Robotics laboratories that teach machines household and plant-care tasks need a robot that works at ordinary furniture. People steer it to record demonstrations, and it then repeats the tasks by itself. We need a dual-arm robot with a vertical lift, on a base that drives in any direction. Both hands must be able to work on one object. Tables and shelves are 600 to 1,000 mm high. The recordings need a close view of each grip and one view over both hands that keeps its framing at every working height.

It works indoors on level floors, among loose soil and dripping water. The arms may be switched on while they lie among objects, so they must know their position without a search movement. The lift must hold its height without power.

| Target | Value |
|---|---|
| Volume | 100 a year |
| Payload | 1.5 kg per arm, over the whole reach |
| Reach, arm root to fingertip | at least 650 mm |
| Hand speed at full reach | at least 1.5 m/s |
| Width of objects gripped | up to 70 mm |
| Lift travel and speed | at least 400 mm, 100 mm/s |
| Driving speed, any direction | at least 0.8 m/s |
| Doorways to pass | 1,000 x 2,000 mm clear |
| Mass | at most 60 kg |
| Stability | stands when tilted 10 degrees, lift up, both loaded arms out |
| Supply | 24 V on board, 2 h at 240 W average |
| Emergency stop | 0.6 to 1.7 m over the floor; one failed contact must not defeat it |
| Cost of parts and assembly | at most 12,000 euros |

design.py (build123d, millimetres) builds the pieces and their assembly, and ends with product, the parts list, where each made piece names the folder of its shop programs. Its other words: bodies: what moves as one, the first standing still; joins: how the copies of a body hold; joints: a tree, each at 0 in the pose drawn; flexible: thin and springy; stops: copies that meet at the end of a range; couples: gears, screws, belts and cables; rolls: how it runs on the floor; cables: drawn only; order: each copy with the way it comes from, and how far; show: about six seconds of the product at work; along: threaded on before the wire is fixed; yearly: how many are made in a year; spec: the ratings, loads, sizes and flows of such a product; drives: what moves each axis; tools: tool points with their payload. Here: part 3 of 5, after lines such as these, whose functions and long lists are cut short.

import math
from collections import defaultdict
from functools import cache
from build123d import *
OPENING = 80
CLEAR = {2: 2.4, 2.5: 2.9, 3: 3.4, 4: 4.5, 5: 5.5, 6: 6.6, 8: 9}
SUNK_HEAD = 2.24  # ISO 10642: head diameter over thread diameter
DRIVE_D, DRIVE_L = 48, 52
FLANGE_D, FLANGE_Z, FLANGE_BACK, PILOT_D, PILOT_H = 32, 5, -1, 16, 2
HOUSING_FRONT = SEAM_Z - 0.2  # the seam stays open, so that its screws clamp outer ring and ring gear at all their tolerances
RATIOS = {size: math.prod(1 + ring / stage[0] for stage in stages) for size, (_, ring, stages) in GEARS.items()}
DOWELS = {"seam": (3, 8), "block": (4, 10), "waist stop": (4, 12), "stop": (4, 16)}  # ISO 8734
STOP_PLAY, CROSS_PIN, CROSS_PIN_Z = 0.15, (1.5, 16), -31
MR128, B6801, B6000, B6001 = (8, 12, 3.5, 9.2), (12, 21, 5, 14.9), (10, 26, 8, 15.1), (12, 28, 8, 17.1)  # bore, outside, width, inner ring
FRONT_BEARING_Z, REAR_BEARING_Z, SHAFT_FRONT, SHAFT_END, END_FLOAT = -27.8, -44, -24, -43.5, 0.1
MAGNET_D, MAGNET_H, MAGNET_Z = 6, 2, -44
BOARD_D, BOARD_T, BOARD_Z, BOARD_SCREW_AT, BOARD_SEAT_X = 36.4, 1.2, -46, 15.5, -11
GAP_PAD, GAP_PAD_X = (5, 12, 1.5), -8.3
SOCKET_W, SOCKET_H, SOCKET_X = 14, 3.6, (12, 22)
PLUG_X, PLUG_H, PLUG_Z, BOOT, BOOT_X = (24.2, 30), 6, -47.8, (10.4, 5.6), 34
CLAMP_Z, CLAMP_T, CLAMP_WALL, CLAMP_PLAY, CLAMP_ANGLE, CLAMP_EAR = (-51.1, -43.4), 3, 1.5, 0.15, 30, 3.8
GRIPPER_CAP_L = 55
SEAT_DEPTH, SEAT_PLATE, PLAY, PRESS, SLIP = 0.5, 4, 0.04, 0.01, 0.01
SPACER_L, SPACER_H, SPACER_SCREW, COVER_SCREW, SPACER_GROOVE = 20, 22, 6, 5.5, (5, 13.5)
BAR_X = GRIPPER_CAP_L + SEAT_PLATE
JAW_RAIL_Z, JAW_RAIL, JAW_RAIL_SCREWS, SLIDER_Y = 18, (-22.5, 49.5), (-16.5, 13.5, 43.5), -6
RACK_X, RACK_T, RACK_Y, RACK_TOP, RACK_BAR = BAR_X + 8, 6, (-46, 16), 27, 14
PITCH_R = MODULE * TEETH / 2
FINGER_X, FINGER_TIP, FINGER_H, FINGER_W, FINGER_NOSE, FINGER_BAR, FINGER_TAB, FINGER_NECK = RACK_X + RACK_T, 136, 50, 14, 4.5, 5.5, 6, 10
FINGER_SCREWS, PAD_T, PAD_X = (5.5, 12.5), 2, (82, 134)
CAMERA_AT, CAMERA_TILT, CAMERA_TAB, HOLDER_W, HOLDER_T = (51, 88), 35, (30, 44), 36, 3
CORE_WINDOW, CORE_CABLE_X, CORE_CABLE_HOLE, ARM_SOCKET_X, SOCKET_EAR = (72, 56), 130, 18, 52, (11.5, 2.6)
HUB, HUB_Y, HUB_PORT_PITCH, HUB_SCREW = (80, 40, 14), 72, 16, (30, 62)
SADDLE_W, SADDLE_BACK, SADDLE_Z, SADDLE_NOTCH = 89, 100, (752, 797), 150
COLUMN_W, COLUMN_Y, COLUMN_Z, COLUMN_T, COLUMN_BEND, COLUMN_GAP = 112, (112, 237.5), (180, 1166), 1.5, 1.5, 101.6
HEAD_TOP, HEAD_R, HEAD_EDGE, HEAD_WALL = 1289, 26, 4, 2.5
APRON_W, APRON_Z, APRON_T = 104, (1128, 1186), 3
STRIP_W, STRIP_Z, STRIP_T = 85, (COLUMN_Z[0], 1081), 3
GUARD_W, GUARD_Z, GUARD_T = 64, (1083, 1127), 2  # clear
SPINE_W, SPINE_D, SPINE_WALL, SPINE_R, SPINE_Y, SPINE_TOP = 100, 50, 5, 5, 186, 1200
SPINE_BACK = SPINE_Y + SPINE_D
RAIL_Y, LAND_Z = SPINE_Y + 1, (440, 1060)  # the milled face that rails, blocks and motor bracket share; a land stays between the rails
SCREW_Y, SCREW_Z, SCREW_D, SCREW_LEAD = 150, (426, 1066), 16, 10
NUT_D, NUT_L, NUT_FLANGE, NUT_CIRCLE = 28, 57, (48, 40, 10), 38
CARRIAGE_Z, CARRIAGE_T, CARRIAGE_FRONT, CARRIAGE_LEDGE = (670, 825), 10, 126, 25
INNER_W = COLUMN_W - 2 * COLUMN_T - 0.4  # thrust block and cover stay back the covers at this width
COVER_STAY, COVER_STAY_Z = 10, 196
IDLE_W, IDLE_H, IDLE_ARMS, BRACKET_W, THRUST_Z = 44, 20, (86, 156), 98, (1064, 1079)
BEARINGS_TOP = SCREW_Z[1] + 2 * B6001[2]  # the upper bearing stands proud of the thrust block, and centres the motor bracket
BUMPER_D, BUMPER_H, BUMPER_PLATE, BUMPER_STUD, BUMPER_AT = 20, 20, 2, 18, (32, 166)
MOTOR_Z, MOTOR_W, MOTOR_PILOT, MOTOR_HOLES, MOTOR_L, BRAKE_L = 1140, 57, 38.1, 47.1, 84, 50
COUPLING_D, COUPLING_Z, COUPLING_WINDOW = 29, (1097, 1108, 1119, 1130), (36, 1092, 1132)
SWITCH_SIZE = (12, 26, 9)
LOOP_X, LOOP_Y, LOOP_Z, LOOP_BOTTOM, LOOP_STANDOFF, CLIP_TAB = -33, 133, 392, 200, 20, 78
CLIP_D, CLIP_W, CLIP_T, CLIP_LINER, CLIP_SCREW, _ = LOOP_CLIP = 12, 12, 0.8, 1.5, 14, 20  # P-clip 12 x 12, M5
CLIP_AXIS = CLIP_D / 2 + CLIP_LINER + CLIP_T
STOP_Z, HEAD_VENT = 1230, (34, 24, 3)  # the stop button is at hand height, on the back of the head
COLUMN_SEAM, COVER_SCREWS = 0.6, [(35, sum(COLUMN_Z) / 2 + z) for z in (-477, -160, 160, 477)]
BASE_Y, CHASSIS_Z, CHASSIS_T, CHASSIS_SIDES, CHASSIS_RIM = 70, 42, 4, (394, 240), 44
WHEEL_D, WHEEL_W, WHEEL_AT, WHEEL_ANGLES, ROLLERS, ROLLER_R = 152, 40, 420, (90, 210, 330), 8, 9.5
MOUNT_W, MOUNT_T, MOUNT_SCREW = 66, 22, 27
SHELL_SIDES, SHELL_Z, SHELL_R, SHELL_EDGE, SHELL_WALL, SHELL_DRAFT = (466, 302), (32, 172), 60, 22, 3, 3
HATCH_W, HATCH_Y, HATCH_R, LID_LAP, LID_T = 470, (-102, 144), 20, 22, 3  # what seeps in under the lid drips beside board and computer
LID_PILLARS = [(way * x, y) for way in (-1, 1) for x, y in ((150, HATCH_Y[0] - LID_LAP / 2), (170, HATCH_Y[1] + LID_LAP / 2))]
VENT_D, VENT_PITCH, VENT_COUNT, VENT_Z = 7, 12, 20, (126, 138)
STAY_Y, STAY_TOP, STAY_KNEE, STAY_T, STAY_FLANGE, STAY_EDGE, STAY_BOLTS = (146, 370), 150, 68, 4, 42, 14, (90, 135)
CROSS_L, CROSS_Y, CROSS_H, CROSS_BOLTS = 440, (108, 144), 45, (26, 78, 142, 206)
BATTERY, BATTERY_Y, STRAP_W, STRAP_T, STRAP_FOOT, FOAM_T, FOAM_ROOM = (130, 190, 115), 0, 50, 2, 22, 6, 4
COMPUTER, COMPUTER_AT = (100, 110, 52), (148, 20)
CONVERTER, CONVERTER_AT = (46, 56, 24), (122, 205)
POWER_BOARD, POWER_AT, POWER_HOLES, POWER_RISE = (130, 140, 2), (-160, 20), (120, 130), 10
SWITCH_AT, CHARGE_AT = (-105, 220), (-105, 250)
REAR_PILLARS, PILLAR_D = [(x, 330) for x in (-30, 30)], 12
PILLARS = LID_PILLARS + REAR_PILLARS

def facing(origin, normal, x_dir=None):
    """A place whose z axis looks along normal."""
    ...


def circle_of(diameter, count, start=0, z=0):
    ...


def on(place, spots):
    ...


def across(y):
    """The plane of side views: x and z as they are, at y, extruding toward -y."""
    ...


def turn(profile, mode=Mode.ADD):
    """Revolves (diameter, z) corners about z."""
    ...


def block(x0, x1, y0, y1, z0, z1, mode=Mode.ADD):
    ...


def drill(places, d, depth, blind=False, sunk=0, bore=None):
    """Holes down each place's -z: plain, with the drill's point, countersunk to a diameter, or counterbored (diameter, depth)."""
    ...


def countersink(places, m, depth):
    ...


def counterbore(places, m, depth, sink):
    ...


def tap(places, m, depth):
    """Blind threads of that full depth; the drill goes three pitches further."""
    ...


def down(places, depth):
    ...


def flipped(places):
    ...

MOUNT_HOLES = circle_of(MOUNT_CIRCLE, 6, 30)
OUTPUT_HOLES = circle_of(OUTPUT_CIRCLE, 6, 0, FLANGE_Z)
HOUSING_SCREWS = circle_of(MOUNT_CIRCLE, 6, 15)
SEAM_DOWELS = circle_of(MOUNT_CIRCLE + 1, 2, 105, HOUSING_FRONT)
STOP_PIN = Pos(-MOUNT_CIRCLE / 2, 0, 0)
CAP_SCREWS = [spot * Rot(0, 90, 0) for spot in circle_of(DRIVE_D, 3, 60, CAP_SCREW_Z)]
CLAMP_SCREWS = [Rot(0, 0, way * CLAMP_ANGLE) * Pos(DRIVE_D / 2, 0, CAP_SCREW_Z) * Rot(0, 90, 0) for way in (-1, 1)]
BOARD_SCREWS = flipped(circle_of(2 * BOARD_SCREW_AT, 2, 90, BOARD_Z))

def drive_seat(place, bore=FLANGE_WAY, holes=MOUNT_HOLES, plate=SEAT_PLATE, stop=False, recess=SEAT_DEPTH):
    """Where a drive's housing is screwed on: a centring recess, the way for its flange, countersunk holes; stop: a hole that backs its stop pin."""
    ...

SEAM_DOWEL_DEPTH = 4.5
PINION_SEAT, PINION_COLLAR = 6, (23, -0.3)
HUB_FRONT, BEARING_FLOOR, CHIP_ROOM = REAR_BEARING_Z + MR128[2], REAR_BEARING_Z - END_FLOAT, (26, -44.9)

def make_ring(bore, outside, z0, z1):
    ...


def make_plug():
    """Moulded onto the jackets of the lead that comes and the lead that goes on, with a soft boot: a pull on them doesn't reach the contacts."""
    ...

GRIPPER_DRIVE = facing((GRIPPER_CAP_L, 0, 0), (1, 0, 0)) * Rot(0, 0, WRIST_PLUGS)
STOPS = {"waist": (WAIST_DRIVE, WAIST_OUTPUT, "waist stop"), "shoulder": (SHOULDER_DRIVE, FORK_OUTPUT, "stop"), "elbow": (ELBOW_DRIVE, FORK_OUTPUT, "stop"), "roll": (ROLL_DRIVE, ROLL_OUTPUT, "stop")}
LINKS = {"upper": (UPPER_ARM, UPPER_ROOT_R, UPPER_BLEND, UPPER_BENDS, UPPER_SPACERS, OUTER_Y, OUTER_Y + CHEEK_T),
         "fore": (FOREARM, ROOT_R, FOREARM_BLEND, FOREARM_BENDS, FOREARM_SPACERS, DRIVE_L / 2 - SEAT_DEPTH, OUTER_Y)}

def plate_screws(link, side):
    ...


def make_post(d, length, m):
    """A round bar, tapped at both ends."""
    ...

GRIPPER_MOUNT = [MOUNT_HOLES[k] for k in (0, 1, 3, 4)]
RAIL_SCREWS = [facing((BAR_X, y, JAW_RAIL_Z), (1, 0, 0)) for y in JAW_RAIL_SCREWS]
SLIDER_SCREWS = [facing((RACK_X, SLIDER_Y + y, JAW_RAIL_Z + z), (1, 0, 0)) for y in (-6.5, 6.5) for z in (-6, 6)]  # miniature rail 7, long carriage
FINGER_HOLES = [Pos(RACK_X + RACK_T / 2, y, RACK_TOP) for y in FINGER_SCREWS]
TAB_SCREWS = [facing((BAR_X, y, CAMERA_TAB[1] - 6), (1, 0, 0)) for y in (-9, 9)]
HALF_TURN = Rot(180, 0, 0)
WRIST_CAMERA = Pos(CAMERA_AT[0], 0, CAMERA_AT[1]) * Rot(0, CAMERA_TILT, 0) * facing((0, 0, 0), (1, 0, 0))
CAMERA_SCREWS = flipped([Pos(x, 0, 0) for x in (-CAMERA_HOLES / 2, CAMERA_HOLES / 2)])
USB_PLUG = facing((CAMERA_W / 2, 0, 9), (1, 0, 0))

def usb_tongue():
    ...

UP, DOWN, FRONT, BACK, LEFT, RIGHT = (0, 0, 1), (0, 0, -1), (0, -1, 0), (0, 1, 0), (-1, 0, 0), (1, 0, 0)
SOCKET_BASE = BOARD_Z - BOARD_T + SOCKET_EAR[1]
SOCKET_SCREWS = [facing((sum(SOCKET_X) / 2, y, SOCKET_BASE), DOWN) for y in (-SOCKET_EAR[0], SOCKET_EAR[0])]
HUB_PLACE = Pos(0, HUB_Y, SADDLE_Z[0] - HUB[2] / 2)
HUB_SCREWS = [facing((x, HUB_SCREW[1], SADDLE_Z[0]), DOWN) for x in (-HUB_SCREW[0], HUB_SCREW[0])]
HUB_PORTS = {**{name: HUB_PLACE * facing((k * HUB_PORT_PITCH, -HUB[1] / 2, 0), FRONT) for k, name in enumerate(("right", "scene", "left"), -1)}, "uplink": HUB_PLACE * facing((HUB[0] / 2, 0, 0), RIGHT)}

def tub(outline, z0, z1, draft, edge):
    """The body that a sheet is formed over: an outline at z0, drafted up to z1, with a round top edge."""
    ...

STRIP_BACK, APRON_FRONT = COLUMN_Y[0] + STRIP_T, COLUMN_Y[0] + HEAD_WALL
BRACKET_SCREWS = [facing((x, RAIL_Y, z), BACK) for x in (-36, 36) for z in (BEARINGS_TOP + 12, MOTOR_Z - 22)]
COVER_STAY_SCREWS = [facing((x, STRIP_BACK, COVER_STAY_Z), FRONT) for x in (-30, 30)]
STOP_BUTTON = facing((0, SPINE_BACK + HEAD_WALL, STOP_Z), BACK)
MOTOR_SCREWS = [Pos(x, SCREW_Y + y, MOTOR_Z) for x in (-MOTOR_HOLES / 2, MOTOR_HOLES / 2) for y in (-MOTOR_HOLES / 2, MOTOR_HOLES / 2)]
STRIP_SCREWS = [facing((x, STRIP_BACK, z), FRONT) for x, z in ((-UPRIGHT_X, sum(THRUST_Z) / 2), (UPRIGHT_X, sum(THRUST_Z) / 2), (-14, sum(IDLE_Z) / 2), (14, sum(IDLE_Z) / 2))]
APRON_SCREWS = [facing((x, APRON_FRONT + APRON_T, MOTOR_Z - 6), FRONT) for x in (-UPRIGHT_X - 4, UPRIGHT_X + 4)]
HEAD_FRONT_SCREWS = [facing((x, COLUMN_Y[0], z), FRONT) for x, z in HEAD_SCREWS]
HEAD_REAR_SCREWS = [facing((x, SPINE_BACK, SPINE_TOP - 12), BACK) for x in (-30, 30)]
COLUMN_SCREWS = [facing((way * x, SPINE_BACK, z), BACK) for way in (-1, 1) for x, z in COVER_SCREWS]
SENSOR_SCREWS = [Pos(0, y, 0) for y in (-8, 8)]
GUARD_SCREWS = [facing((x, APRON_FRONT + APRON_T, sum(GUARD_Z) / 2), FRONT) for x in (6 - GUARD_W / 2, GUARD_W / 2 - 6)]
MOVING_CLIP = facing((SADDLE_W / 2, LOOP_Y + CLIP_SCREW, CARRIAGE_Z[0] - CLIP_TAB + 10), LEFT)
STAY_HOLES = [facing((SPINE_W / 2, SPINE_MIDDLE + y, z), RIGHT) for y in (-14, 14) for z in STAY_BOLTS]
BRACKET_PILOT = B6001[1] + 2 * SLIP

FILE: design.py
def make_motor_bracket():
    width, low, high = COUPLING_WINDOW
    with BuildPart() as bracket:
        block(-BRACKET_W / 2, BRACKET_W / 2, APRON_FRONT + APRON_T, RAIL_Y, THRUST_Z[1], MOTOR_Z)
        drill([Pos(0, SCREW_Y, MOTOR_Z)], B6001[1] - 4, MOTOR_Z - THRUST_Z[1], bore=(MOTOR_PILOT, MOTOR_Z - low))
        drill([facing((0, SCREW_Y, THRUST_Z[1]), DOWN)], BRACKET_PILOT, BEARINGS_TOP - THRUST_Z[1])  # centres it on the upper bearing, and holds both down
        with BuildSketch(across(SCREW_Y)):
            with Locations((0, (low + high) / 2)):
                RectangleRounded(width, high - low, 5.5)
        extrude(amount=SCREW_Y - APRON_FRONT, mode=Mode.SUBTRACT)
        tap(BRACKET_SCREWS, 5, 13.5)
        tap(MOTOR_SCREWS, 4, 10)
        tap(APRON_SCREWS + GUARD_SCREWS, 3, 8)
    return bracket.part


JOURNAL_TOP = BEARINGS_TOP + 13


def make_ball_screw():
    low, high = SCREW_Z
    with BuildPart() as screw:
        turn([(0, low - 11), (B6000[0], low - 11), (B6000[0], low), (SCREW_D - 1.5, low), (SCREW_D - 1.5, low + 1), (SCREW_D, low + 1), (SCREW_D, high), (B6001[0], high), (B6001[0], JOURNAL_TOP), (10, JOURNAL_TOP), (10, COUPLING_Z[1]), (0, COUPLING_Z[1])])
    return screw.part


def make_ball_nut():
    (d, flat, thick), z = NUT_FLANGE, CARRIAGE_Z[0]
    with BuildPart() as nut:
        turn([(SCREW_D + 0.1, z - thick), (d, z - thick), (d, z), (NUT_D, z), (NUT_D, z - thick + NUT_L), (SCREW_D + 0.1, z - thick + NUT_L)])
        Box(d, flat, 4 * z, mode=Mode.INTERSECT)
        drill(circle_of(NUT_CIRCLE, 4, 45, z), CLEAR[5], thick)
    return nut.part


def make_lock_nut():
    z = BEARINGS_TOP
    with BuildPart() as nut:
        with BuildSketch(Plane.XY.offset(z + 5)):
            RegularPolygon(9.5, 6, major_radius=False)
        extrude(amount=7)
        turn([(0, z), (B6001[3], z), (B6001[3], z + 5), (0, z + 5)])
        drill([Pos(0, 0, z + 12)], B6001[0], 12)
    return nut.part


def make_coupling(part):
    """Jaw coupling: 0 the screw's hub, 1 the spider, 2 the motor's hub. Its jaws and clamp screws are left out"""
    return make_ring((10, 11, 8)[part], COUPLING_D, COUPLING_Z[part], COUPLING_Z[part + 1])


def make_lift_motor():
    z = MOTOR_Z
    with BuildPart() as motor:
        with BuildSketch(Plane.XY.offset(z)):
            RectangleRounded(MOTOR_W, MOTOR_W, 4)
        extrude(amount=5)
        turn([(0, z - 1.6), (MOTOR_PILOT - PLAY, z - 1.6), (MOTOR_PILOT - PLAY, z), (MOTOR_W - 1, z), (MOTOR_W - 1, z + MOTOR_L), (0, z + MOTOR_L)])
        drill(on(Pos(0, -SCREW_Y, 5), MOTOR_SCREWS), CLEAR[4], 5)
        drill([facing((0, 0, z - 1.6), DOWN)], 8.06, 40)
    return motor.part


def make_lift_brake():
    """Power-off brake, encoder and driver on the motor's rear end."""
    z = MOTOR_Z + MOTOR_L
    with BuildPart() as brake:
        turn([(0, z), (MOTOR_W - 1, z), (MOTOR_W - 1, z + 29), (50, z + 29), (50, z + BRAKE_L - 2), (46, z + BRAKE_L), (0, z + BRAKE_L)])
        block(-9, 9, 0, 34, z + 32, z + 44)
    return brake.part


def make_motor_shaft():
    with BuildPart() as shaft:
        turn([(0, COUPLING_Z[2]), (8, COUPLING_Z[2]), (8, MOTOR_Z + 38.3), (0, MOTOR_Z + 38.3)])
    return shaft.part


def make_end_switch():
    with BuildPart() as switch:
        Box(*SWITCH_SIZE, align=(Align.CENTER, Align.CENTER, Align.MIN))
        counterbore(down(SENSOR_SCREWS, -SWITCH_SIZE[2]), 3, SWITCH_SIZE[2], 3)
    return switch.part


BUFFER_H = 6


def make_hub():
    """Has its own 24 V lead, and feeds each camera through a USB-C socket."""
    with BuildPart() as hub:
        with Locations(HUB_PLACE):
            Box(*HUB)
        fillet(hub.edges().filter_by(Axis.Z), 3)
        for port in HUB_PORTS.values():
            extrude(Plane(port) * usb_tongue(), -6, mode=Mode.SUBTRACT)
        drill(down(HUB_SCREWS, -HUB[2]), CLEAR[3], HUB[2])
    return hub.part


def make_arm_socket():
    top, (ear, thick) = BOARD_Z - BOARD_T, SOCKET_EAR
    with BuildPart() as socket:
        block(*SOCKET_X, -ear - 4, ear + 4, top, SOCKET_BASE)
        block(*SOCKET_X, -SOCKET_W / 2, SOCKET_W / 2, top, top - SOCKET_H)
        add(make_plug(), mode=Mode.SUBTRACT)
        drill(down(SOCKET_SCREWS, -thick), CLEAR[3], thick)
    return socket.part


def make_bush(hole, length):
    """Rubber cable bush, a little larger than its hole; its collar seats on z = 0."""
    with BuildPart() as bush:
        turn([(hole - 1.6, 1), (hole + 2, 1), (hole + 3, 0), (hole + 0.3, 0), (hole + 0.3, 1 - length), (hole - 0.6, -length), (hole - 1.6, -length)])
    return bush.part


def make_cable_clip(size, m):
    """Its screw stands on z = 0, the cable runs along y at -x. Band and rubber liner are drawn as one"""
    d, width, band, liner, screw, end = size
    axis = d / 2 + liner + band
    with BuildPart() as clip:
        with BuildSketch(across(0)):
            with Locations((-screw, axis)):
                Circle(axis)
            with Locations((-screw, 0)):
                Rectangle(end, 2 * band, align=Align.MIN)
            with Locations((-screw, axis)):
                Circle(d / 2, mode=Mode.SUBTRACT)
        extrude(amount=width / 2, both=True)
        drill([Pos(0, 0, 2 * band)], m + 0.3, 2 * band)
    return clip.part


def make_buffer():
    with BuildPart() as buffer:
        turn([(0, 0), (12, 0), (9, BUFFER_H), (0, BUFFER_H)])
    return buffer.part


def make_bumper_plate():
    with BuildPart() as plate:
        turn([(0, -BUMPER_STUD), (6, -BUMPER_STUD), (6, 0), (BUMPER_D, 0), (BUMPER_D, BUMPER_PLATE), (0, BUMPER_PLATE)])
    return plate.part


def make_bumper():
    with BuildPart() as bumper:
        turn([(0, BUMPER_PLATE), (BUMPER_D, BUMPER_PLATE), (BUMPER_D, BUMPER_H), (0, BUMPER_H)])
        fillet(bumper.edges().sort_by(Axis.Z)[-1], 1)
    return bumper.part

def make_cover_stay():
    with BuildPart() as stay:
        block(-INNER_W / 2, INNER_W / 2, STRIP_BACK, STRIP_BACK + COVER_STAY, COVER_STAY_Z - COVER_STAY / 2, COVER_STAY_Z + COVER_STAY / 2)
        drill(COVER_STAY_SCREWS, 3, COVER_STAY)
    return stay.part


def make_column_cover():
    """The left half."""
    front, back = COLUMN_Y
    with BuildPart() as cover:
        with BuildSketch(Plane.XY.offset(COLUMN_Z[0])):
            with Locations((0, (front + back) / 2)):
                RectangleRounded(COLUMN_W, back - front, COLUMN_BEND + COLUMN_T)
                RectangleRounded(COLUMN_W - 2 * COLUMN_T, back - front - 2 * COLUMN_T, COLUMN_BEND, mode=Mode.SUBTRACT)
            with Locations((0, front)):
                Rectangle(COLUMN_GAP, 4 * COLUMN_T, mode=Mode.SUBTRACT)
            with Locations((COLUMN_SEAM / 2, 0)):
                Rectangle(COLUMN_W, 2 * back, align=Align.MIN, mode=Mode.INTERSECT)
        extrude(amount=COLUMN_Z[1] - COLUMN_Z[0])
        drill(down(COLUMN_SCREWS, -COLUMN_T), CLEAR[4], COLUMN_T)
    return cover.part


def make_front_strip():
    with BuildPart() as strip:
        block(-STRIP_W / 2, STRIP_W / 2, COLUMN_Y[0], STRIP_BACK, *STRIP_Z)
        drill(down(STRIP_SCREWS + COVER_STAY_SCREWS, -STRIP_T), CLEAR[3], STRIP_T)
    return strip.part


def make_coupling_guard():
    with BuildPart() as guard:
        block(-GUARD_W / 2, GUARD_W / 2, APRON_FRONT + APRON_T - GUARD_T, APRON_FRONT + APRON_T, *GUARD_Z)
        fillet(guard.edges().filter_by(Axis.Y), 3)
        drill(down(GUARD_SCREWS, -GUARD_T), CLEAR[3], GUARD_T)
    return guard.part


def make_apron():
    with BuildPart() as apron:
        block(-APRON_W / 2, APRON_W / 2, APRON_FRONT, APRON_FRONT + APRON_T, *APRON_Z)
        countersink(down(APRON_SCREWS, -APRON_T), 3, APRON_T)
        drill(down(HEAD_FRONT_SCREWS, HEAD_WALL), 2.5, APRON_T)
    return apron.part


def make_column_head():
    front, back = COLUMN_Y[0], SPINE_BACK + HEAD_WALL
    with BuildPart() as head:
        for inset, mode in ((0, Mode.ADD), (HEAD_WALL, Mode.SUBTRACT)):
            with BuildPart(mode=mode) as body:
                with BuildSketch(across(front + inset)) as outline:
                    with Locations((0, COLUMN_Z[1] + 0.5)):
                        Rectangle(COLUMN_W - 2 * inset, HEAD_TOP - COLUMN_Z[1] - 0.5 - inset, align=(Align.CENTER, Align.MIN))
                    fillet(outline.vertices().group_by(Axis.Y)[-1], HEAD_R - inset)
                extrude(amount=back - front - 2 * inset, dir=BACK)
                fillet(body.edges().filter_by(Plane.XZ).filter_by_position(Axis.Z, COLUMN_Z[1] + 1, HEAD_TOP), HEAD_EDGE - inset)
        drill(HEAD_FRONT_SCREWS, CLEAR[2.5], HEAD_WALL)
        drill(down(HEAD_REAR_SCREWS, -HEAD_WALL), CLEAR[4], HEAD_WALL)
        drill([STOP_BUTTON], 22.3, HEAD_WALL)  # panel hole of IEC 60947-5-1
        with BuildSketch(across(back)):  # vents for the motor
            with Locations((0, STOP_Z)):
                with GridLocations(2 * HEAD_VENT[0], 8, 2, 7):
                    SlotOverall(*HEAD_VENT[1:])
        extrude(amount=HEAD_WALL, mode=Mode.SUBTRACT)
    return head.part


# ======== Base

AXLE_Z = WHEEL_D / 2
WHEEL_DRIVES = [Pos(0, BASE_Y, 0) * Rot(0, 0, angle) * facing((CHASSIS_SIDES[0] - SEAT_PLATE, 0, AXLE_Z), RIGHT) for angle in WHEEL_ANGLES]
MOUNT_SCREWS = [facing((x, CHASSIS_Z - AXLE_Z, SEAT_PLATE - MOUNT_T / 2), FRONT) for x in (-MOUNT_SCREW, MOUNT_SCREW)]
WHEEL_MIDDLE = WHEEL_AT - CHASSIS_SIDES[0] + SEAT_PLATE
WHEEL_WEB = 7
STAY_SCREWS = {side: [Pos(side * (SPINE_W / 2 + STAY_FLANGE - STAY_EDGE), STAY_Y[0] + STAY_EDGE + k * (STAY_Y[1] - STAY_Y[0] - 2 * STAY_EDGE) / 4, CHASSIS_Z) for k in range(5)] for side in (-1, 1)}
CROSS_SCREWS = [Pos(way * x, CROSS_Y[1] - 12, CHASSIS_Z) for way in (-1, 1) for x in CROSS_BOLTS]
STRAP_SCREWS = [Pos(x * (BATTERY[0] / 2 + STRAP_FOOT - 7), BATTERY_Y + y, CHASSIS_Z) for x in (-1, 1) for y in (-15, 15)]
BATTERY_STOPS = [Pos(x, BATTERY_Y + way * (BATTERY[1] / 2 + 4.5), CHASSIS_Z) for x in (-30, 30) for way in (-1, 1)]
LID_SCREWS = [Pos(x, y, SHELL_Z[1] + LID_T) for x, y in LID_PILLARS]
POWER_SCREWS = [Pos(x * POWER_HOLES[0] / 2, y * POWER_HOLES[1] / 2, 0) for x in (-1, 1) for y in (-1, 0, 1)]


def box_screws(size):
    return flipped([Pos(x * (size[0] / 2 - 10), y * (size[1] / 2 - 10), 0) for x, y in ((-1, -1), (1, 1), (-1, 1), (1, -1))])


def base_outline(wheel_side, long_side, r=0):
    """A triangle with its corners cut off where the wheels are."""
    half = (2 * long_side - wheel_side) / math.sqrt(3)
    with BuildSketch() as outline:
        Polygon(*((Pos(0, BASE_Y, 0) * Rot(0, 0, angle) * Pos(wheel_side, y, 0)).position for angle in WHEEL_ANGLES for y in (-half, half)), align=None)
        if r:
            fillet(outline.vertices(), r)
    return outline.face()


CHASSIS_SCREWS = [place * screw for place in WHEEL_DRIVES for screw in MOUNT_SCREWS] + flipped([Pos(x, y, CHASSIS_Z) for x, y in PILLARS])
BOX_SCREWS = on(Pos(*COMPUTER_AT, CHASSIS_Z), box_screws(COMPUTER)) + on(Pos(*CONVERTER_AT, CHASSIS_Z), box_screws(CONVERTER)[:2])


def angle_section(flange, wall, t):
    """Sheet that is bent once, with its heel at the origin."""
    with BuildSketch() as section:
        Polygon((0, 0), (flange, 0), (flange, t), (t, t), (t, wall), (0, wall), align=None)
        fillet(section.vertices().sort_by_distance((t, t))[0], t)
        fillet(section.vertices().sort_by_distance((0, 0))[0], 2 * t)
    return section.sketch


CHASSIS_FLAT = CHASSIS_SIDES[1] - 2 * CHASSIS_T  # where the folds begin
RIM_L = 2 * (2 * CHASSIS_SIDES[0] - CHASSIS_FLAT) / math.sqrt(3)
RIMS = [Pos(0, BASE_Y, 0) * Rot(0, 0, angle + 180) for angle in WHEEL_ANGLES]


def make_chassis():
    """Its long edges are folded up into beams from wheel to wheel; the cross stay and the column's stays lead into them."""
    with BuildPart() as chassis:
        extrude(base_outline(CHASSIS_SIDES[0], CHASSIS_FLAT).translate((0, 0, CHASSIS_Z)), CHASSIS_T, dir=DOWN)
        for rim in RIMS:
            heel = rim * facing((CHASSIS_SIDES[1], 0, CHASSIS_Z - CHASSIS_T), BACK, LEFT)
            extrude(heel * angle_section(3 * CHASSIS_T, CHASSIS_RIM, CHASSIS_T), RIM_L / 2, both=True)
        drill(down(CHASSIS_SCREWS, -CHASSIS_T), CLEAR[5], CHASSIS_T)
        drill(down(BOX_SCREWS, -CHASSIS_T), CLEAR[4], CHASSIS_T)
        drill(STAY_SCREWS[-1] + STAY_SCREWS[1] + CROSS_SCREWS, 6, CHASSIS_T)
        drill(STRAP_SCREWS + BATTERY_STOPS, 4, CHASSIS_T)
        drill(on(Pos(*POWER_AT, CHASSIS_Z), POWER_SCREWS), 3, CHASSIS_T)
    return chassis.part


def make_wheel_mount():
    """In the drive's coordinates, with y upward."""
    with BuildPart() as mount:
        with BuildSketch(Plane.XY.offset(SEAT_PLATE)):
            Circle(MOUNT_W / 2)
            Rectangle(MOUNT_W, AXLE_Z - CHASSIS_Z, align=(Align.CENTER, Align.MAX))
        extrude(amount=-MOUNT_T)
        drill([facing((0, 0, SEAT_PLATE - MOUNT_T), DOWN)], DRIVE_D + 0.1, MOUNT_T - SEAT_PLATE)
        drive_seat(Pos())
        tap(MOUNT_SCREWS, 5, 11)
    return mount.part


ROLLER_AXLES = AXLE_Z - ROLLER_R
ROLLER_SPAN = 26  # degrees of the rim that one roller covers


def roller_rows():
    return [Pos(0, 0, WHEEL_MIDDLE + way * WHEEL_W / 4) * Rot(0, 0, 180 / ROLLERS * (way > 0)) for way in (-1, 1)]


@cache
def make_roller_row():
    """Barrel rollers on their axles. Each spins freely, but a row is drawn as one ring that turns with its wheel"""
    half = AXLE_Z * math.sin(math.radians(ROLLER_SPAN / 2))
    end = AXLE_Z * math.cos(math.radians(ROLLER_SPAN / 2)) - ROLLER_AXLES
    axle = ROLLER_AXLES * math.tan(math.pi / ROLLERS) + 0.6
    with BuildPart() as roller:
        with BuildSketch():
            with BuildLine():
                Polyline((end, half), (1.5, half), (1.5, axle), (0, axle), (0, -axle), (1.5, -axle), (1.5, -half), (end, -half))
                ThreePointArc((end, -half), (ROLLER_R, 0), (end, half))
            make_face()
        revolve(axis=Axis.Y)
    with BuildPart() as row:
        with PolarLocations(ROLLER_AXLES, ROLLERS):
            add(roller.part)
    return row.part


def make_wheel_frame():
    half = AXLE_Z * math.sin(math.radians(ROLLER_SPAN / 2))
    with BuildPart() as frame:
        near, far = WHEEL_MIDDLE - WHEEL_W / 4 - 5, WHEEL_MIDDLE + WHEEL_W / 4 + 5
        turn([(PILOT_D, FLANGE_Z), (38, FLANGE_Z), (38, near - 4), (46, near), (96, near), (96, far), (88, far), (88, near + 4), (34, near + 4), (34, FLANGE_Z + WHEEL_WEB), (PILOT_D, FLANGE_Z + WHEEL_WEB)])
        for row in roller_rows():
            with BuildSketch(Plane(row)):
                Circle(AXLE_Z - 2.5)
                Circle(46, mode=Mode.SUBTRACT)
                with PolarLocations(ROLLER_AXLES + 5, ROLLERS):
                    Rectangle(2 * ROLLER_R + 12, 2 * half + 1, mode=Mode.SUBTRACT)
            extrude(amount=5, both=True)
            with BuildSketch(Plane(row)):  # the axles lie in these grooves
                RegularPolygon(ROLLER_AXLES + 2, ROLLERS, major_radius=False, rotation=180 / ROLLERS)
                RegularPolygon(ROLLER_AXLES - 1.5, ROLLERS, major_radius=False, rotation=180 / ROLLERS, mode=Mode.SUBTRACT)
            extrude(amount=1.5, both=True, mode=Mode.SUBTRACT)
        drill(down(OUTPUT_HOLES, -WHEEL_WEB), CLEAR[3], WHEEL_WEB)
    return frame.part


@cache
def shell_body(inset=0):
    return tub(base_outline(SHELL_SIDES[0] - inset, SHELL_SIDES[1] - inset, SHELL_R - inset), SHELL_Z[0], SHELL_Z[1] - inset, SHELL_DRAFT, SHELL_EDGE - inset)


def column_window():
    with BuildSketch() as window:
        with Locations((0, sum(COLUMN_Y) / 2)):
            RectangleRounded(COLUMN_W + 8, COLUMN_Y[1] - COLUMN_Y[0] + 8, 5.5)
    return window.sketch


def make_base_lid():
    """Has no vents: soil and water land on it."""
    with BuildPart() as lid:
        with BuildSketch(Plane.XY.offset(SHELL_Z[1])):
            with Locations((0, sum(HATCH_Y) / 2)):
                RectangleRounded(HATCH_W + 2 * LID_LAP, HATCH_Y[1] - HATCH_Y[0] + 2 * LID_LAP, HATCH_R + LID_LAP)
            add(column_window(), mode=Mode.SUBTRACT)
        extrude(amount=LID_T)
        drill(LID_SCREWS, CLEAR[5], LID_T)
    return lid.part


SHELL_WALLS = [rim * Pos(SHELL_SIDES[1], 0, SHELL_Z[0]) * Rot(0, -SHELL_DRAFT, 0) for rim in RIMS[1:]]
VENTS = [wall * facing((0, (k - (VENT_COUNT - 1) / 2) * VENT_PITCH, z - SHELL_Z[0]), RIGHT) for wall in SHELL_WALLS for z in VENT_Z for k in range(VENT_COUNT)]


def make_base_shell():
    """Air comes in under its rim and leaves by vents in the two rear walls, which stand outside the chassis."""
    top = SHELL_Z[1]
    with BuildPart() as shell:
        add(shell_body())
        add(shell_body(SHELL_WALL), mode=Mode.SUBTRACT)
        with BuildSketch(Plane.XY.offset(top)):
            add(column_window())
            with Locations((0, sum(HATCH_Y) / 2)):  # battery, fuses and computer are changed through this hatch
                RectangleRounded(HATCH_W, HATCH_Y[1] - HATCH_Y[0], HATCH_R)
        extrude(amount=-SHELL_WALL, mode=Mode.SUBTRACT)
        drill([Pos(x, y, top) for x, y in PILLARS], CLEAR[5], SHELL_WALL)
        drill(VENTS, VENT_D, SHELL_WALL + 1)
        for at, d in ((SWITCH_AT, 19.2), (CHARGE_AT, 16.2)):
            drill([Pos(*at, top)], d, SHELL_WALL)
    return shell.part


PILLAR_L = SHELL_Z[1] - SHELL_WALL - CHASSIS_Z


def make_pillar():
    return make_post(PILLAR_D, PILLAR_L, 5)


STAY_OUTLINE = [(STAY_Y[0], STAY_KNEE), (SPINE_Y, STAY_TOP), (SPINE_BACK, STAY_TOP), (STAY_Y[1], STAY_KNEE)]


def make_left_column_stay():
    """Reaches from the cross stay back to the folds beside the rear wheel."""
    with BuildPart() as stay:
        extrude(across(STAY_Y[0]) * Pos(SPINE_W / 2, CHASSIS_Z) * angle_section(STAY_FLANGE, STAY_TOP - CHASSIS_Z, STAY_T), STAY_Y[1] - STAY_Y[0], dir=BACK)
        with BuildSketch(Plane.YZ.offset(SPINE_W / 2)):
            Polygon((STAY_Y[0], CHASSIS_Z), (STAY_Y[1], CHASSIS_Z), *STAY_OUTLINE[::-1], align=None)
        extrude(amount=STAY_FLANGE, mode=Mode.INTERSECT)
        drill(down(STAY_HOLES + STAY_SCREWS[1], -STAY_T), CLEAR[6], STAY_T)
    return stay.part


def make_right_column_stay():
    with BuildPart() as stay:
        add(make_left_column_stay())
        mirror(about=Plane.YZ, mode=Mode.REPLACE)
    return stay.part


def make_cross_stay():
    """Spans from fold to fold in front of the column."""
    with BuildPart() as stay:
        extrude(Plane.YZ * Pos(CROSS_Y[0], CHASSIS_Z) * angle_section(CROSS_Y[1] - CROSS_Y[0], CROSS_H, STAY_T), CROSS_L / 2, both=True)
        drill(down(CROSS_SCREWS, -STAY_T), CLEAR[6], STAY_T)
    return stay.part


def make_battery_strap():
    x, z, t = BATTERY[0] / 2 + 0.5, CHASSIS_Z, STRAP_T
    top = z + BATTERY[2] + FOAM_ROOM
    half = [(x + STRAP_FOOT, z), (x, z), (x, top), (0, top), (0, top + t), (x + t, top + t), (x + t, z + t), (x + STRAP_FOOT, z + t)]
    with BuildPart() as strap:
        with BuildSketch(across(BATTERY_Y)) as section:
            Polygon(*half, align=None)
            for corner, r in ((half[2], t), (half[6], t), (half[1], 2 * t), (half[5], 2 * t)):
                fillet(section.vertices().sort_by_distance(corner)[0], r)
            mirror(about=Plane.YZ)
        extrude(amount=STRAP_W / 2, both=True)
        drill(down(STRAP_SCREWS, -t), CLEAR[4], t)
    return strap.part


def make_battery_pad():
    """Hangs under the strap, which squeezes it onto the battery by a third."""
    with BuildPart() as pad:
        Box(BATTERY[0] - 20, STRAP_W, FOAM_T, align=(Align.CENTER, Align.CENTER, Align.MAX))
    return pad.part


def make_battery():
    with BuildPart() as battery:
        Box(*BATTERY, align=(Align.CENTER, Align.CENTER, Align.MIN))
        fillet(battery.edges(), 4)
    return battery.part


def make_finned_box(size, screws):
    """Computer or converter: a ribbed case with M4 in its floor."""
    with BuildPart() as case:
        Box(*size, align=(Align.CENTER, Align.CENTER, Align.MIN))
        fillet(case.edges().filter_by(Axis.Z), 4)
        with Locations((0, 0, size[2])):
            with GridLocations(8, 0, int(size[0] // 8) - 1, 1):
                Box(4, size[1], 10, mode=Mode.SUBTRACT)
        drill(box_screws(size)[:screws], 4, 8)
    return case.part


def make_power_board():
    with BuildPart() as board:
        Box(*POWER_BOARD, align=(Align.CENTER, Align.CENTER, Align.MIN))
        drill(down(POWER_SCREWS, -POWER_BOARD[2]), 3.2, POWER_BOARD[2])
    return board.part


def make_standoff(m, length, af, stud):
    with BuildPart() as standoff:
        with BuildSketch():
            RegularPolygon(af / 2, 6, major_radius=False)
        extrude(amount=length)
        turn([(0, 0), (m, 0), (m, -stud), (0, -stud)])
        drill([Pos(0, 0, length)], m, m + 4)
    return standoff.part


def make_panel_part(d, collar, high, deep):
    """Body of a button or socket: its collar seats on z = 0, its thread passes the panel."""
    with BuildPart() as body:
        turn([(0, high), (collar - 2, high), (collar, high - 1), (collar, 0), (d, 0), (d, -13), (d - 3, -13), (d - 3, -deep), (0, -deep)])
    return body.part


def make_stop_head():
    with BuildPart() as head:
        turn([(0, 11), (20, 11), (20, 22), (40, 26), (40, 36), (0, 39)])
        fillet(head.edges().filter_by(GeomType.CIRCLE).sort_by(Axis.Z)[-1], 4)
    return head.part


# ======== Standard screws and nuts

HEADS = {"ISO4762": {2: (3.8, 2), 2.5: (4.5, 2.5), 3: (5.5, 3), 4: (7, 4), 5: (8.5, 5), 6: (10, 6), 8: (13, 8)}, "ISO7380": {2.5: (4.7, 1.4), 3: (5.7, 1.65), 4: (7.6, 2.2), 5: (9.5, 2.75), 6: (10.5, 3.3)}}
KEYS = {"ISO4762": {2: 1.5, 2.5: 2, 3: 2.5, 4: 3, 5: 4, 6: 5, 8: 6}, "ISO7380": {2.5: 1.5, 3: 2, 4: 2.5, 5: 3, 6: 4}, "ISO10642": {3: 2, 4: 2.5, 5: 3}}
STANDARDS = {"Cap screw": "ISO4762", "Button screw": "ISO7380", "Sunk screw": "ISO10642"}


def make_screw(standard, m, length):
    d, high = HEADS.get(standard, {}).get(m, (SUNK_HEAD * m, 0))
    head = {"ISO4762": [(d - 0.1 * m, high), (d, high - 0.05 * m), (d, 0), (m, 0)], "ISO10642": [(d, 0), (m, (m - d) / 2)],
            "ISO7380": [(0.55 * d, high), (0.85 * d, 0.6 * high), (d, 0.15 * high), (d, 0), (m, 0)]}[standard]
    with BuildPart() as screw:
        turn([(0, high), *head, (m, 0.1 * m - length), (0.8 * m, -length), (0, -length)])
        with BuildSketch(Plane.XY.offset(high)):
            RegularPolygon(KEYS[standard][m] / 2, 6, major_radius=False)
        extrude(amount=-0.4 * m, mode=Mode.SUBTRACT)
    return screw.part


def make_nut(d, af, high, collar=0):
    with BuildPart() as nut:
        with BuildSketch():
            RegularPolygon(af / 2, 6, major_radius=False)
            Circle(d / 2, mode=Mode.SUBTRACT)
        extrude(amount=high)
        if collar:  # the nylon insert
            turn([(d, high), (af - 0.6, high), (af - 2, high + collar), (d, high + collar)])
    return nut.part


# ======== Where each copy stands, what it moves with, and the order of assembly

PLACES, BODIES = defaultdict(list), defaultdict(list, base=[])
JOINS, JOINTS, COUPLES, DRIVES, TOOLS, CABLES, GROUPS, MEETS = [], [], [], [], [], [], [], []
HERE = Location()
LOOP_END = (SADDLE_W / 2 - CLIP_AXIS, LOOP_Y, MOVING_CLIP.position.Z + CLIP_W)  # where the lift's cable loop parts


def point(frame, at=(0, 0, 0)):
    return [round(v, 4) for v in (frame * Pos(at)).position]


def heading(frame, way):
    return [round(v, 6) for v in (frame * Pos(way)).position - frame.position]


def copy(piece, place, body, *joins):
    """One more copy of a piece; joins are (other copy, how)."""
    PLACES[piece].append(place)
    name = f"{piece}-{len(PLACES[piece])}"
    BODIES[body].append(name)
    JOINS.extend([name, other, how] for other, how in joins)
    return name


def last(piece):
    return f"{piece}-{len(PLACES[piece])}"


class Bench:
    """The steps of one sub-assembly; ways are those of its frame."""

    def __init__(self, name, frame=HERE):
        self.name, self.frame, self.steps = name, frame, []

    def put(self, what, way=UP, travel=80, frame=None, then=None):
        """then: a second move, in the robot's own axes, that brings it out into the open."""
        if isinstance(what, Bench):
            GROUPS.append({"group": what.name, "steps": what.steps})
        names = ["@" + what.name] if isinstance(what, Bench) else [what] if isinstance(what, str) else list(what)
        out = heading(frame or self.frame, way)
        move = {"path": [[travel * v for v in out], list(then)]} if then else {"from": out, "travel": travel}
        self.steps.append({"put": names, **(move if self.steps else {})})
        return what

    def screw(self, kind, m, length, places, body, rise=0, reach=8, aside=None):
        """Screws whose heads bear that far above each place; aside: what is slid out of their way."""
        rows = defaultdict(list)
        for place in places:
            rows[tuple(heading(place, UP))].append(copy(f"{kind} screw M{m}x{length}", place * Pos(0, 0, rise), body))
        for way, names in rows.items():
            self.put(names, way, length + reach, HERE)
            self.steps[-1].update({"aside": aside} if aside else {})


def joint(name, kind, parent, frame, axis, limits=None, **more):
    JOINTS.append({"name": name, "type": kind, "on": parent, "moves": name, "at": point(frame), "axis": heading(frame, axis), **({"range": list(limits)} if limits else {}), **more})


def bearing(size, place, housing, shaft):
    return [copy(f"Bearing {size} outer ring", place, housing), copy(f"Bearing {size} inner ring", place, shaft)]


def pressed(rings, housing=None, shaft=None):
    JOINS.extend([ring, seat, "press"] for ring, seat in zip(rings, (housing, shaft)) if seat)
    return rings


def dowel(kind, place, body, seat):
    """In the drives they are set with retainer, so that they don't bulge the thin seats beside them."""
    return copy("Dowel {}x{}".format(*DOWELS[kind]), place, body, (seat, "press" if kind == "block" else "glue"))


# N m rated and peak, degrees a second. The motor's 0.33 N m gives 14.2 through the Inner set and 3 through the Wrist set, at 90 %; the drivers limit the peaks.
# Wrist pitch has the Inner set at half the current; the gripper is limited to 40 and 50 N at the pads; the wheels to 1 m/s, and to less than would tip the robot
RATINGS = {"Inner": (14, 28, 180), "pitch": (7, 14, 225), "Wrist": (3, 7, 225), "gripper": (0.65, 0.8, 360), "wheel": (3, 4, 750)}


def drive(name, parent, seat, output, size, cap="Rear cap", housing="Motor housing", flange="Output flange", duty=None, stop=None):
    """Builds the drive of the joint of that name: its housing at seat, its flange at output.

    The encoder counts 46 turns of the rotor even without power. No arm joint takes more than 41, so each knows its angle at switch-on.
    """
    rotor, bench = f"{name} rotor", Bench(f"{name} drive", seat)
    core, coils, ring = ("Short stator", "Short windings", "Short rotor") if duty == "gripper" else ("Stator", "Windings", "Rotor")
    case = bench.put(copy(housing, seat, parent))
    bench.put([dowel("seam", place, parent, case) for place in down(on(seat, SEAM_DOWELS), SEAM_DOWEL_DEPTH)], UP, 10)
    stator = copy(core, seat, parent, (case, "glue"))
    _, windings = bench.put([stator, copy(coils, seat, parent)], DOWN, 40)
    spindle = Bench(f"{name} spindle", seat)
    shaft = spindle.put(copy("Rotor shaft", seat, rotor))
    sun = spindle.put(copy(f"{size} sun", seat, rotor, (shaft, "glue")), UP, 15)
    spindle.put(copy("Cross pin", seat * facing((-CROSS_PIN[1] / 2, 0, CROSS_PIN_Z), RIGHT), rotor, (shaft, "glue")), RIGHT, 20)
    magnets = spindle.put(copy(ring, seat, rotor, (shaft, "glue")), DOWN, 25)
    spindle.put(copy("Encoder magnet", seat * Pos(0, 0, MAGNET_Z), rotor, (shaft, "glue")), DOWN, 10)
    bench.put(pressed(bearing("MR128", seat * Pos(0, 0, FRONT_BEARING_Z), parent, rotor), case, shaft), DOWN, 40)
    bench.put(spindle, DOWN, 45)
    back = Bench(f"{name} end plate", seat)
    plate = back.put(copy("End plate", seat, parent))
    back.put(pressed(bearing("MR128", seat * Pos(0, 0, REAR_BEARING_Z), parent, rotor), plate, shaft), UP, 12)
    back.put(copy("Gap pad", seat * Pos(GAP_PAD_X, 0, CHIP_ROOM[1]), parent, (plate, "glue")), DOWN, 8)
    bench.put(back, DOWN, 20)
    electrics = Bench(f"{name} board", seat)
    board = electrics.put(copy("Driver board", seat * Pos(0, 0, BOARD_Z) * HALF_TURN, parent, (windings, "solder")))
    electrics.put(copy("Drive socket", seat, parent, (board, "solder")), DOWN, 10)
    bench.put(electrics, DOWN, 15)
    bench.screw("Cap", 2, 4, on(seat, BOARD_SCREWS), parent, BOARD_T)
    if cap:
        bench.put(copy(cap, seat, parent), DOWN, 15)
        bench.screw("Button", 2.5, 5, on(seat, CAP_SCREWS), parent)
    bench.put(copy(f"{size} ring gear", seat, parent), UP, 20)
    nose = Bench(f"{name} output", seat)
    front = nose.put(copy("Bearing housing", seat, parent))
    nose.put([copy("Roller bearing outer ring", seat, parent), copy("Roller bearing inner ring", output, name)], DOWN, 15)
    turned = nose.put(copy(flange, output, name), UP, 15)
    carrier = nose.put(copy(f"{size} carrier", output, name, *([] if duty == "gripper" else [(turned, "glue")])), DOWN, 12)
    nose.screw("Cap", 5, *((16, [output], name, PINION_SEAT) if flange == "Pinion shaft" else (10, [output], name)))
    bench.put(nose, UP, 25)
    bench.screw("Cap", 2.5, 10, on(seat, HOUSING_SCREWS), parent, -3)
    if stop:
        bench.pin = bench.put(dowel(STOPS[stop][2], seat * STOP_PIN * Pos(0, 0, HOUSING_FRONT), parent, front), UP, 15)
    joint(rotor, "hinge", parent, seat, UP)
    way = Vector(heading(seat, UP)).dot(Vector(next(j["axis"] for j in JOINTS if j["name"] == name)))
    COUPLES.append({"follows": rotor, "drive": name, "ratio": round(way) * RATIOS[size], "between": [sun, carrier], "unit": True})
    rated, peak, speed = RATINGS[duty or size]
    DRIVES.append({"joint": name, "by": [stator, magnets], "rated": rated, "peak": peak, "speed": speed, "brake": False})
    bench.flange, bench.body = turned, parent
    return bench


def plug_in(bench, unit):
    bench.put(copy("Drive plug", unit.frame, unit.body), RIGHT, 10, unit.frame)
    bench.put(copy("Plug clamp", unit.frame, unit.body), RIGHT, 14, unit.frame)
    bench.screw("Button", 2.5, 8, on(unit.frame, CLAMP_SCREWS), unit.body, CLAMP_T)


def mount(bench, unit, holes=MOUNT_HOLES, sideways=None, plugged=True):
    bench.put(unit, DOWN, 30, unit.frame)
    if sideways:
        bench.steps[-1] = {"put": bench.steps[-1]["put"], "path": [heading(unit.frame, (0, 0, -9)), sideways]}
    bench.screw("Sunk", 3, 10, on(unit.frame, holes), unit.body, SEAT_PLATE)
    if plugged:
        plug_in(bench, unit)


def cable(d, *stretches, finish="black rubber"):
    """stretches: (body, frame, points...)."""
    CABLES.append({"d": d, "finish": finish, "through": [[body, point(frame, p)] for body, frame, *points in stretches for p in points]})


def mouth(body, seat, y=0):
    """Where a lead leaves a drive's plug."""
    return body, seat, (BOOT_X, y, PLUG_Z)


def grooves(link):
    """Where a lead enters and leaves the grooves of a link's spacer blocks."""
    return [(x + way * SPACER_L / 2, 0, 0) for x in LINKS[link][4] for way in (-1, 1)]


def spacers(bench, link, frame, body, side):
    bench.put([copy("Spacer block", frame * Pos(x, 0, 0), body) for x in LINKS[link][4]], (0, -side, 0), 30, frame)
    bench.screw("Sunk", 3, 12, on(frame, plate_screws(link, side)), body)


def camera(bench, place, body, plug):
    case = copy("Camera", place, body)
    bench.put([case, copy("Camera glass", place, body)], UP, 30, place)
    bench.screw("Button", 3, 8, on(place, CAMERA_SCREWS), body, HOLDER_T)
    bench.put(copy(plug, place * USB_PLUG, body, (case, "press")), RIGHT, 12, place)  # held by its springs, pulled by hand


def gripper(side, hand, frame, opening):
    pinion, bench = f"{side} gripper", Bench(f"{side} hand", frame)
    shaft = frame * Rot(-math.degrees(opening / 2 / PITCH_R) + 90, 0, 0) * facing((GRIPPER_CAP_L, 0, 0), RIGHT)
    joint(pinion, "hinge", hand, frame * GRIPPER_DRIVE, DOWN, [math.degrees((gap - opening) / 2 / PITCH_R) for gap in (0, OPENING)])
    unit = bench.drive = drive(pinion, hand, frame * GRIPPER_DRIVE, shaft, "Wrist", None, flange="Pinion shaft", duty="gripper")
    bench.put(copy("Gripper body", frame, hand))
    mount(bench, unit, GRIPPER_MOUNT, plugged=False)
    jaws = [(f"{side} {name} jaw", frame * half, frame * half * Pos(0, opening / 2, 0)) for name, half in (("upper", HERE), ("lower", HALF_TURN))]
    for jaw, fixed, moved in jaws:
        rail, slider = bench.put([copy("Jaw rail", fixed * facing((BAR_X, JAW_RAIL[0], JAW_RAIL_Z), RIGHT), hand), copy("Jaw slider", moved * facing((BAR_X, SLIDER_Y, JAW_RAIL_Z), RIGHT), jaw)], RIGHT, 20)
        for screws, gap in ((RAIL_SCREWS[:2], OPENING), (RAIL_SCREWS[2:], 0)):
            bench.screw("Cap", 2, 6, on(fixed, screws), hand, 2.5, aside={slider: heading(fixed, (0, (gap - opening) / 2, 0))})
    for jaw, fixed, moved in jaws:
        rack = bench.put(copy("Rack", moved, jaw), RIGHT, 20)
        bench.screw("Cap", 2, 6, on(moved, SLIDER_SCREWS), jaw, RACK_T - 2)
        joint(jaw, "slide", hand, moved * Pos(BAR_X, SLIDER_Y, JAW_RAIL_Z), BACK, (-opening / 2, (OPENING - opening) / 2))
        COUPLES.append({"follows": jaw, "drive": pinion, "ratio": math.radians(PITCH_R), "between": [rack, unit.flange]})
    for jaw, fixed, moved in jaws:
        tip = Bench(f"{jaw} finger", moved)
        finger = tip.put(copy("Finger", moved, jaw))
        tip.put(copy("Finger pad", moved * Pos(0, PAD_T, 0) * Rot(90, 0, 0), jaw, (finger, "glue")), FRONT, 10)
        bench.put(tip, RIGHT, 20)
        bench.screw("Button", 3, 12, on(moved, FINGER_HOLES), jaw, FINGER_TAB)
    sight = Bench(f"{side} wrist camera", frame)
    sight.put(copy("Wrist holder", frame, hand))
    camera(sight, frame * WRIST_CAMERA, hand, "Short USB plug")
    bench.put(sight, UP, 30)
    bench.screw("Cap", 3, 8, on(frame, TAB_SCREWS), hand, 4)
    return bench
